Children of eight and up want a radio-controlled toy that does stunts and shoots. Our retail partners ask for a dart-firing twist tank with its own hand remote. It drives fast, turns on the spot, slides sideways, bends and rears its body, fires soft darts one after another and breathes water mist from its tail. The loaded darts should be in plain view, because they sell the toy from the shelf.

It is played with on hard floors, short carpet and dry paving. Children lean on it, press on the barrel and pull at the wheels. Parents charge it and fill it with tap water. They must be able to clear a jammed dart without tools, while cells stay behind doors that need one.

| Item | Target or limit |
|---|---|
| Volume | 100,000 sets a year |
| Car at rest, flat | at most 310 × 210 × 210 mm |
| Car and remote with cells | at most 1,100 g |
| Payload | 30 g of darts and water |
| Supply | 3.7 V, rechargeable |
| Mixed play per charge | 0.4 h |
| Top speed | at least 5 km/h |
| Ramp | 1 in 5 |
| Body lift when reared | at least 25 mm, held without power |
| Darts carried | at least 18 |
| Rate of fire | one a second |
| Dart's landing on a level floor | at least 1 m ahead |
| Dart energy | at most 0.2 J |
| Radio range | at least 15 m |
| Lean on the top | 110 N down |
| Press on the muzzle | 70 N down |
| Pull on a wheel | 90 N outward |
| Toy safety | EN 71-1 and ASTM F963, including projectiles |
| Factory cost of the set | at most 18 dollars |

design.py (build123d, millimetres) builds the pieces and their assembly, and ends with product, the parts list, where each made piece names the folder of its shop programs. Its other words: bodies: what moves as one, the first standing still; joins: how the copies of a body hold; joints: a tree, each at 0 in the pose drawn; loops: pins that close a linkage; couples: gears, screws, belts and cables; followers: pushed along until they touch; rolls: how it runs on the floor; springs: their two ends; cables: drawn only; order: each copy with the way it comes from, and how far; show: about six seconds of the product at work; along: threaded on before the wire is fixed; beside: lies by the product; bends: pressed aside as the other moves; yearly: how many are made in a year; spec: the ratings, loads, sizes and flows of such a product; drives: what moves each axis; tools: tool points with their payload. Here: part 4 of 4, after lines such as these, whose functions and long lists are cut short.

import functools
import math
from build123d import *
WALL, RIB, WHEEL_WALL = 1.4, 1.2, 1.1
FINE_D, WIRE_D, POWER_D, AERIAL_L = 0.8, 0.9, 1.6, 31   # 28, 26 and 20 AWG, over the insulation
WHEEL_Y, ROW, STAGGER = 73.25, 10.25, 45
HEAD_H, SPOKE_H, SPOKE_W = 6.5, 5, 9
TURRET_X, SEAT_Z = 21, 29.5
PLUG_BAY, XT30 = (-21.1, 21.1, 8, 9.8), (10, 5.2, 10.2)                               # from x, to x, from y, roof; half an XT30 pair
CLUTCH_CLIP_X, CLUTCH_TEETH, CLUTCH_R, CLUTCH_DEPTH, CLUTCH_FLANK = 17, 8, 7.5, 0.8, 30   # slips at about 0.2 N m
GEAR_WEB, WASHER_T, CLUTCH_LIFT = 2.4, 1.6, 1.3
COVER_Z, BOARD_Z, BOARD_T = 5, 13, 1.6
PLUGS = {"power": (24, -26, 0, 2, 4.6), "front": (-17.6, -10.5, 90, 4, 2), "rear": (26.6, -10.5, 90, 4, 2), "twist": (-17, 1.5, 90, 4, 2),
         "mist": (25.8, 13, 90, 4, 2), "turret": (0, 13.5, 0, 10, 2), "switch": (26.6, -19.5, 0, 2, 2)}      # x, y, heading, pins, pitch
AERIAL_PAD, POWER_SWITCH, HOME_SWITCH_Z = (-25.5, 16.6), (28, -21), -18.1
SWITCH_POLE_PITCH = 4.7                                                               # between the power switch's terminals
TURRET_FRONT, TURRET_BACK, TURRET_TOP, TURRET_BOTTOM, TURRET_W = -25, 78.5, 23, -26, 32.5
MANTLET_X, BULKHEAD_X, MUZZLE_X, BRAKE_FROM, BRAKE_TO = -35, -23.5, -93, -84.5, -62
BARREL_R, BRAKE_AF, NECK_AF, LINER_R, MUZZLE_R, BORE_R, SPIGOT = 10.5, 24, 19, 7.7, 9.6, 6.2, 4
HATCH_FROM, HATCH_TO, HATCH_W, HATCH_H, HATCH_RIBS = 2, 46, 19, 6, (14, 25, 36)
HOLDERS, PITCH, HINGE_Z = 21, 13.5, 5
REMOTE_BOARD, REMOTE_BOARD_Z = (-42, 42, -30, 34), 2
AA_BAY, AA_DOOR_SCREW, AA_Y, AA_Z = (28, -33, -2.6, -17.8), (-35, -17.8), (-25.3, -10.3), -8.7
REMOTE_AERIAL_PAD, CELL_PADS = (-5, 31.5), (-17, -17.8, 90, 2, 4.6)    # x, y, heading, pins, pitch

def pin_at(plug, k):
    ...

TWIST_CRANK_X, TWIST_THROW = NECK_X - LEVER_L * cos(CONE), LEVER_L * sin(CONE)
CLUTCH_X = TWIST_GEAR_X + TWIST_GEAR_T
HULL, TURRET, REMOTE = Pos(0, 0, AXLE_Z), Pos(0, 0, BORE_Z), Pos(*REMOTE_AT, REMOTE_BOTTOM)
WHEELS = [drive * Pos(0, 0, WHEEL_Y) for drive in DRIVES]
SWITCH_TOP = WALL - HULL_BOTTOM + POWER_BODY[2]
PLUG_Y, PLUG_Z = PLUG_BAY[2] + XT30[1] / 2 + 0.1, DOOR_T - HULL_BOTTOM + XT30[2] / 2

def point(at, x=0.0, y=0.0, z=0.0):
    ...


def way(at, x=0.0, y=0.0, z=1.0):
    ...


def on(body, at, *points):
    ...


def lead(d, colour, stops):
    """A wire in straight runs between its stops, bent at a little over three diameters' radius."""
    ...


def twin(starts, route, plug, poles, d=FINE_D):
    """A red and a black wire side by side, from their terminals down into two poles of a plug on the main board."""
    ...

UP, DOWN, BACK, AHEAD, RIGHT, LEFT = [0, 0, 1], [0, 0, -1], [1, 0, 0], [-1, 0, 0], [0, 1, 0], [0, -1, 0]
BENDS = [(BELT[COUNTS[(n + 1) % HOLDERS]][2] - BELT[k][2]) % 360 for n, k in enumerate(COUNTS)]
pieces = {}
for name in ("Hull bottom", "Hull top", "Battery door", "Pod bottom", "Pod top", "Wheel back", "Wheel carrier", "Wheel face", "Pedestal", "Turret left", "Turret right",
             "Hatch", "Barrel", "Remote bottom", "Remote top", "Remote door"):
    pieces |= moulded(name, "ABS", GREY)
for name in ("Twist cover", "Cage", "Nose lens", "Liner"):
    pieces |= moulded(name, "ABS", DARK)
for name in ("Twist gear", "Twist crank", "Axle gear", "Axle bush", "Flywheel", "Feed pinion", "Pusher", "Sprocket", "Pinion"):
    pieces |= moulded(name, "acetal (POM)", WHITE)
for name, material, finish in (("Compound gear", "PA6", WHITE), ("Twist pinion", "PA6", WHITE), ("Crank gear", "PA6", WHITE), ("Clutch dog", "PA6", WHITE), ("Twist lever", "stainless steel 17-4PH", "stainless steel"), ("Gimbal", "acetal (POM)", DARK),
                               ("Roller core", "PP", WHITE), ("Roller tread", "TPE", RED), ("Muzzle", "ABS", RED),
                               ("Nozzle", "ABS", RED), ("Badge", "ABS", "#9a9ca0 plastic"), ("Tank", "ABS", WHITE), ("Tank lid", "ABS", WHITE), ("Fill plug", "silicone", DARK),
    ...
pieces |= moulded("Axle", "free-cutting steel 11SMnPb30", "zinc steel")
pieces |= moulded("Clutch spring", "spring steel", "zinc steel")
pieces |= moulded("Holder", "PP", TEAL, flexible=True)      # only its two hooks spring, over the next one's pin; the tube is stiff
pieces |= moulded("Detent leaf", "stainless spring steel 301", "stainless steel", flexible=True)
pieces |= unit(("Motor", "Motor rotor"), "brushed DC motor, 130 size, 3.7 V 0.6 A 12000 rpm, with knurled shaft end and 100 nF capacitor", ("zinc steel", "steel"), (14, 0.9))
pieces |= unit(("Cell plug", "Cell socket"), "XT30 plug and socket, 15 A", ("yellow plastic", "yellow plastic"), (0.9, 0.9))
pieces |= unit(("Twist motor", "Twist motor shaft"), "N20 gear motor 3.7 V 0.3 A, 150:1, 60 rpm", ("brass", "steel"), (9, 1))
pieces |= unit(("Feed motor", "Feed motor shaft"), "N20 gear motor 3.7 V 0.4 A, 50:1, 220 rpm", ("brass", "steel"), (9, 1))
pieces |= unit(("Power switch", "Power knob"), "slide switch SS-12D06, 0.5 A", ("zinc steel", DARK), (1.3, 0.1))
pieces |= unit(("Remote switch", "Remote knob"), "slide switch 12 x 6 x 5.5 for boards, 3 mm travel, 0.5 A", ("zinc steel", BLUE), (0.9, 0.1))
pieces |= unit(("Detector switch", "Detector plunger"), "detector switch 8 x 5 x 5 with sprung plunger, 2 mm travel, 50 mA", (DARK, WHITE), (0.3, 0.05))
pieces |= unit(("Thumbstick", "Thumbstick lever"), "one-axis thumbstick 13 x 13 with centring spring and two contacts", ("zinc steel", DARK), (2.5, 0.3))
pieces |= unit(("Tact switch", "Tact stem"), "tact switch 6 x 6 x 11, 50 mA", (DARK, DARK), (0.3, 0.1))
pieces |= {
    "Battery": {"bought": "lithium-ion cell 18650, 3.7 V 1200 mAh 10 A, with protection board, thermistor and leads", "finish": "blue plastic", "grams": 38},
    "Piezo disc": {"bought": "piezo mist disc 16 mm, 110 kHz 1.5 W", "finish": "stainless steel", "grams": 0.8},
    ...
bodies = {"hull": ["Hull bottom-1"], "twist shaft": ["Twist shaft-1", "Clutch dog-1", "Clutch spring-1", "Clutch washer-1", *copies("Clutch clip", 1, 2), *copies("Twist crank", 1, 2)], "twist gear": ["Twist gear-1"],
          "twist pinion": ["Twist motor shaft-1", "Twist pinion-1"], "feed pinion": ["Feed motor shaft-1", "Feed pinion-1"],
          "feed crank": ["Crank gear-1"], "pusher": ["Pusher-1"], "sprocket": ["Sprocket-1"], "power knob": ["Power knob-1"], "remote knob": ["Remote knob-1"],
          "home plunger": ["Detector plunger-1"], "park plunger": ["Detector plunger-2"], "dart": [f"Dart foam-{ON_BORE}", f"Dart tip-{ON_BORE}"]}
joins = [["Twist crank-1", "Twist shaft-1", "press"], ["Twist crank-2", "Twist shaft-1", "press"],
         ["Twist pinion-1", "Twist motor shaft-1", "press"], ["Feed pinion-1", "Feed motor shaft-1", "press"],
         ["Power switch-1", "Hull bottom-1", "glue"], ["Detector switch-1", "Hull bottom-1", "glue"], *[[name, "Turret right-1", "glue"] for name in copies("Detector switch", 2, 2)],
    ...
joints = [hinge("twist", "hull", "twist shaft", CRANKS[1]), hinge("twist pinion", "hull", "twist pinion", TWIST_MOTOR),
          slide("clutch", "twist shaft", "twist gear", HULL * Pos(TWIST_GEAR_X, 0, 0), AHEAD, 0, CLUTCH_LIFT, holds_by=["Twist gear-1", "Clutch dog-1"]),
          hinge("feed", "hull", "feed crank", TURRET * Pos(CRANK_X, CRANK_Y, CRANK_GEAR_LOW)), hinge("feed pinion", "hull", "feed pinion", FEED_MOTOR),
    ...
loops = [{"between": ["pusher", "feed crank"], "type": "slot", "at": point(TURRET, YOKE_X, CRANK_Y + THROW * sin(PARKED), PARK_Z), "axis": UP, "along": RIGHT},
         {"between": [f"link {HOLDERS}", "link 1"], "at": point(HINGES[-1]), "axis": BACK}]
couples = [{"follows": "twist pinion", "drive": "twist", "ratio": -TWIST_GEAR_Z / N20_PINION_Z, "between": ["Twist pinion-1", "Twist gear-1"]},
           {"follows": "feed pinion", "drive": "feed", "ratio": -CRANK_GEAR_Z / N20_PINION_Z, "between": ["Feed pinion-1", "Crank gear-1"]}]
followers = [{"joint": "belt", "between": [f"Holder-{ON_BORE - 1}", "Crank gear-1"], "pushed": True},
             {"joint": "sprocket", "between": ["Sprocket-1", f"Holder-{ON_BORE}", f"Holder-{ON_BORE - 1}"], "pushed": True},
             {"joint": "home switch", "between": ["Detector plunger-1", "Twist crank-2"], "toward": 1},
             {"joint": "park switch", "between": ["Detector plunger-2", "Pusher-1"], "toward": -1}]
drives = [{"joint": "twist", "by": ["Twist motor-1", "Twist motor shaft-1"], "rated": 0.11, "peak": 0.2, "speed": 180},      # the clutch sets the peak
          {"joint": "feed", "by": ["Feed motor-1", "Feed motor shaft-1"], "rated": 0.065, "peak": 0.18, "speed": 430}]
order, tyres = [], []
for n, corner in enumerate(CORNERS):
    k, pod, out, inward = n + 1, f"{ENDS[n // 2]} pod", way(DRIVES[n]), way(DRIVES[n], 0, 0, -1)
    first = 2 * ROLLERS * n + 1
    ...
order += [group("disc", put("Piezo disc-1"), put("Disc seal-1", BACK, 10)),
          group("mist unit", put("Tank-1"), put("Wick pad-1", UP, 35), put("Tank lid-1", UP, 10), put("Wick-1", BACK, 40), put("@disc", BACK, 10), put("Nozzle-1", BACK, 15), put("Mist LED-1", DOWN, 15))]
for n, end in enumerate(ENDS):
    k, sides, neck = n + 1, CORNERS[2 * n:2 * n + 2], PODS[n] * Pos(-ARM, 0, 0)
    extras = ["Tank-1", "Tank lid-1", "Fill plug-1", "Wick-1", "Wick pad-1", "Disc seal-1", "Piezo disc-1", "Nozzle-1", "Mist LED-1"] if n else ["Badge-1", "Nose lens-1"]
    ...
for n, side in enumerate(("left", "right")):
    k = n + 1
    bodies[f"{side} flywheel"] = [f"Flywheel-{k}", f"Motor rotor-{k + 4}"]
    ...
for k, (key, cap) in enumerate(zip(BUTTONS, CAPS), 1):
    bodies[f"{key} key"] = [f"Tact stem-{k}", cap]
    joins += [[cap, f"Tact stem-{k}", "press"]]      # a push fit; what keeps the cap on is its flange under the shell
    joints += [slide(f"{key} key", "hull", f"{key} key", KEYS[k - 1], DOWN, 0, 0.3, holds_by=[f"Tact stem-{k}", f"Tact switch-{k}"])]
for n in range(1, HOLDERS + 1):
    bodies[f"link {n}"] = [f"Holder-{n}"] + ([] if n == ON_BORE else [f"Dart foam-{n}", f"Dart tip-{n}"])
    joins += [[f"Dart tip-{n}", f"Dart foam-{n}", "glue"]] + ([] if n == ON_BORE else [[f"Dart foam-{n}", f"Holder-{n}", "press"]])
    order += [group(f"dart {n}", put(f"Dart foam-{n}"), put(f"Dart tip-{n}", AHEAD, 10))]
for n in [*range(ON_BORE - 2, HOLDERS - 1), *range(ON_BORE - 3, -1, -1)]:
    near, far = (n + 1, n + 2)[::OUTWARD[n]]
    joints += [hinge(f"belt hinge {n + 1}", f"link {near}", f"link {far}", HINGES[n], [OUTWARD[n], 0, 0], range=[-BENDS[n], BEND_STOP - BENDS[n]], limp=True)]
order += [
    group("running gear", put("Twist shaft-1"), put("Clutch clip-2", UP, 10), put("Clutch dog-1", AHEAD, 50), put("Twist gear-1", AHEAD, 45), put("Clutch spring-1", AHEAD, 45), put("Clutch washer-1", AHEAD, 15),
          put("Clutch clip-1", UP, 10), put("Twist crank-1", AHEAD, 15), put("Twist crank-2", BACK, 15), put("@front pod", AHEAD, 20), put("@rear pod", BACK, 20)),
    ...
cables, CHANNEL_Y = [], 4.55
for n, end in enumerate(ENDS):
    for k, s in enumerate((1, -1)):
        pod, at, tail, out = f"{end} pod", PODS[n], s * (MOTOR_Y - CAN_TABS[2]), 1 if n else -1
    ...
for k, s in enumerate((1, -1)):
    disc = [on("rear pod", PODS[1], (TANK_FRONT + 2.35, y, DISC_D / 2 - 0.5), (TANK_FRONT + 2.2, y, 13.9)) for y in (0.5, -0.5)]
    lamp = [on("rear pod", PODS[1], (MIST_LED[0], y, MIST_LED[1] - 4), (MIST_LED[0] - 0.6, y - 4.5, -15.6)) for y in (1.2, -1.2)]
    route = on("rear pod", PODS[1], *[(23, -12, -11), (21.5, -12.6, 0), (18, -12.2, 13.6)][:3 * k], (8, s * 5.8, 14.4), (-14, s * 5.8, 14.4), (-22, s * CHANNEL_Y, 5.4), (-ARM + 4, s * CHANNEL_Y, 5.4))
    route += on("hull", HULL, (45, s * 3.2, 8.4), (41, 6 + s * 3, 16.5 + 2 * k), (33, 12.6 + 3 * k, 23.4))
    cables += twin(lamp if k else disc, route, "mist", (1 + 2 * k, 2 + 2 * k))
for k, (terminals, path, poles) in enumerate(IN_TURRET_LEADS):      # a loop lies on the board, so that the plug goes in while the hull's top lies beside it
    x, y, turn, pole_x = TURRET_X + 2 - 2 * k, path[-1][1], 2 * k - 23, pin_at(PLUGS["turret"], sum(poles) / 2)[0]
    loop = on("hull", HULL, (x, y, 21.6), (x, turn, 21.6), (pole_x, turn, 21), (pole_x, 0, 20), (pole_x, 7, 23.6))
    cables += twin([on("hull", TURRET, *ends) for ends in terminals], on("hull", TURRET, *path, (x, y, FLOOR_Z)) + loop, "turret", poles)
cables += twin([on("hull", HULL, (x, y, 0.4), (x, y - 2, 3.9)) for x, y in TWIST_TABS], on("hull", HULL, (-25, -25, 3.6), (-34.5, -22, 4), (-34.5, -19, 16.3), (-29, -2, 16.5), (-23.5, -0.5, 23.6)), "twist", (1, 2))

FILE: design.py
cables += twin([on("hull", HULL, (TWIST_CRANK_X + x, -4, HOME_SWITCH_Z + 3.4), (TWIST_CRANK_X + x, -12.5, HOME_SWITCH_Z + 4.6)) for x in (1.2, -1.2)],
               on("hull", HULL, (24.8, -16, -2), (24.8, -18, 9.4), (-36.5, -18, 9.4), (-36.5, -14, 16.3), (-31, 3.5, 16.5), (-23.5, 3.5, 23.6)), "twist", (3, 4))
cables += twin([on("hull", HULL, *[(POWER_SWITCH[0], POWER_SWITCH[1] + y, SWITCH_TOP + z) for z in (0, 6)]) for y in (SWITCH_POLE_PITCH, 0)],
               on("hull", HULL, (29, -18, 3), (35, -20.5, 9), (35, -22, 20), (30.5, -22, 23.8)), "switch", (2, 1))
POWER_PADS = [[(*pin_at(PLUGS["power"], k), z) for z in (COVER_Z + WALL + 1.6, BOARD_Z + 0.2)] for k in (1, 2)]
PLUS_Z, MINUS_Z = PLUG_Z - 2.5, PLUG_Z + 2.5
cables += [lead(POWER_D, "red", on("hull", HULL, (-22, 17.4, -17.5), (-17, PLUG_Y, PLUS_Z), (-XT30[0], PLUG_Y, PLUS_Z))),
           lead(POWER_D, "black", on("hull", HULL, (-20, 14.5, MINUS_Z), (-16, PLUG_Y, MINUS_Z), (-XT30[0], PLUG_Y, MINUS_Z))),
           lead(POWER_D, "red", on("hull", HULL, (XT30[0], PLUG_Y, PLUS_Z), (36.5, PLUG_Y, PLUS_Z), (36.5, -11, -16), (32, -23, -7), (26.5, -22.5, 7.5), *POWER_PADS[0])),
           lead(POWER_D, "black", on("hull", HULL, (XT30[0], PLUG_Y, MINUS_Z), (38.5, PLUG_Y, -15), (38.5, -12, -17.5), (33, -26, -8), *POWER_PADS[1]))]
TABS = [(AA_BAY[0] - 0.5, y, 0.8) for y in AA_Y]
cables += [lead(FINE_D, "black", on("hull", REMOTE, *TABS)),
           *[lead(FINE_D, colour, on("hull", REMOTE, (-x, y, z), (-x + 6, y * 0.6 + CELL_PADS[1] * 0.4, z), (*pin_at(CELL_PADS, k), REMOTE_BOARD_Z - 0.1))) for k, colour, (x, y, z) in zip((1, 2), ("black", "red"), TABS)]]

product = {
    "name": "RC dart-firing twist tank with remote",
    "yearly": 100000,
    "pieces": pieces, "bodies": bodies, "joins": joins, "joints": joints, "loops": loops, "couples": couples, "followers": followers, "drives": drives,
    "springs": [{"copy": "Clutch spring-1", "from": ["twist gear", point(HULL, CLUTCH_X - GEAR_WEB)], "to": ["twist shaft", point(HULL, WASHER_T - CLUTCH_CLIP_X)]}],
    "bends": [["Detent leaf-1", "Sprocket-1"]],
    "rolls": {"along": AHEAD, "wheels": tyres},
    "tools": [{"on": "Muzzle-1", "at": point(TURRET, MUZZLE_X), "payload_kg": 0.03}],      # the payload is darts and water, in belt and tank
    "beside": ["Remote bottom-1"],
    "cables": cables,
    "order": order,
    "show": [{"move": {"roll": 160}, "seconds": 1.2},
             {"move": {"twist": 360}, "seconds": 2.4, "steady": True},
             {"move": {"left flywheel": 1440, "right flywheel": 1440, "feed": 110, "dart": 14}, "seconds": 0.6, "steady": True},
             {"move": {"left flywheel": 2880, "right flywheel": 2880, "feed": 265, "dart": 260}, "seconds": 0.6, "steady": True},
             {"move": {"feed": 347, **{f"belt hinge {n + 1}": BENDS[n + 1] - BENDS[n] for n in range(HOLDERS - 1) if n not in (3, 16)}}, "seconds": 0.6, "steady": True},
             {"move": {"feed": 360, "roll": 0}, "seconds": 1}],
    "spec": {"size": [280, None, 180], "grams": 856, "volts": 3.7, "run_hours": 0.4,
             # a child leans on the turret, presses the muzzle down, pulls at a wheel
             "loads": [{"on": "Hatch-1", "newtons": 110, "way": DOWN, "at": point(TURRET, TURRET_X, 0, TURRET_TOP + HATCH_H)},
                       {"on": "Muzzle-1", "newtons": 70, "way": DOWN, "at": point(TURRET, MUZZLE_X + 2, 0, MUZZLE_R)},
                       {"on": "Wheel face-1", "newtons": 90, "way": way(WHEELS[0]), "at": point(WHEELS[0], 0, 0, ROW + HEAD_H)}]},
}
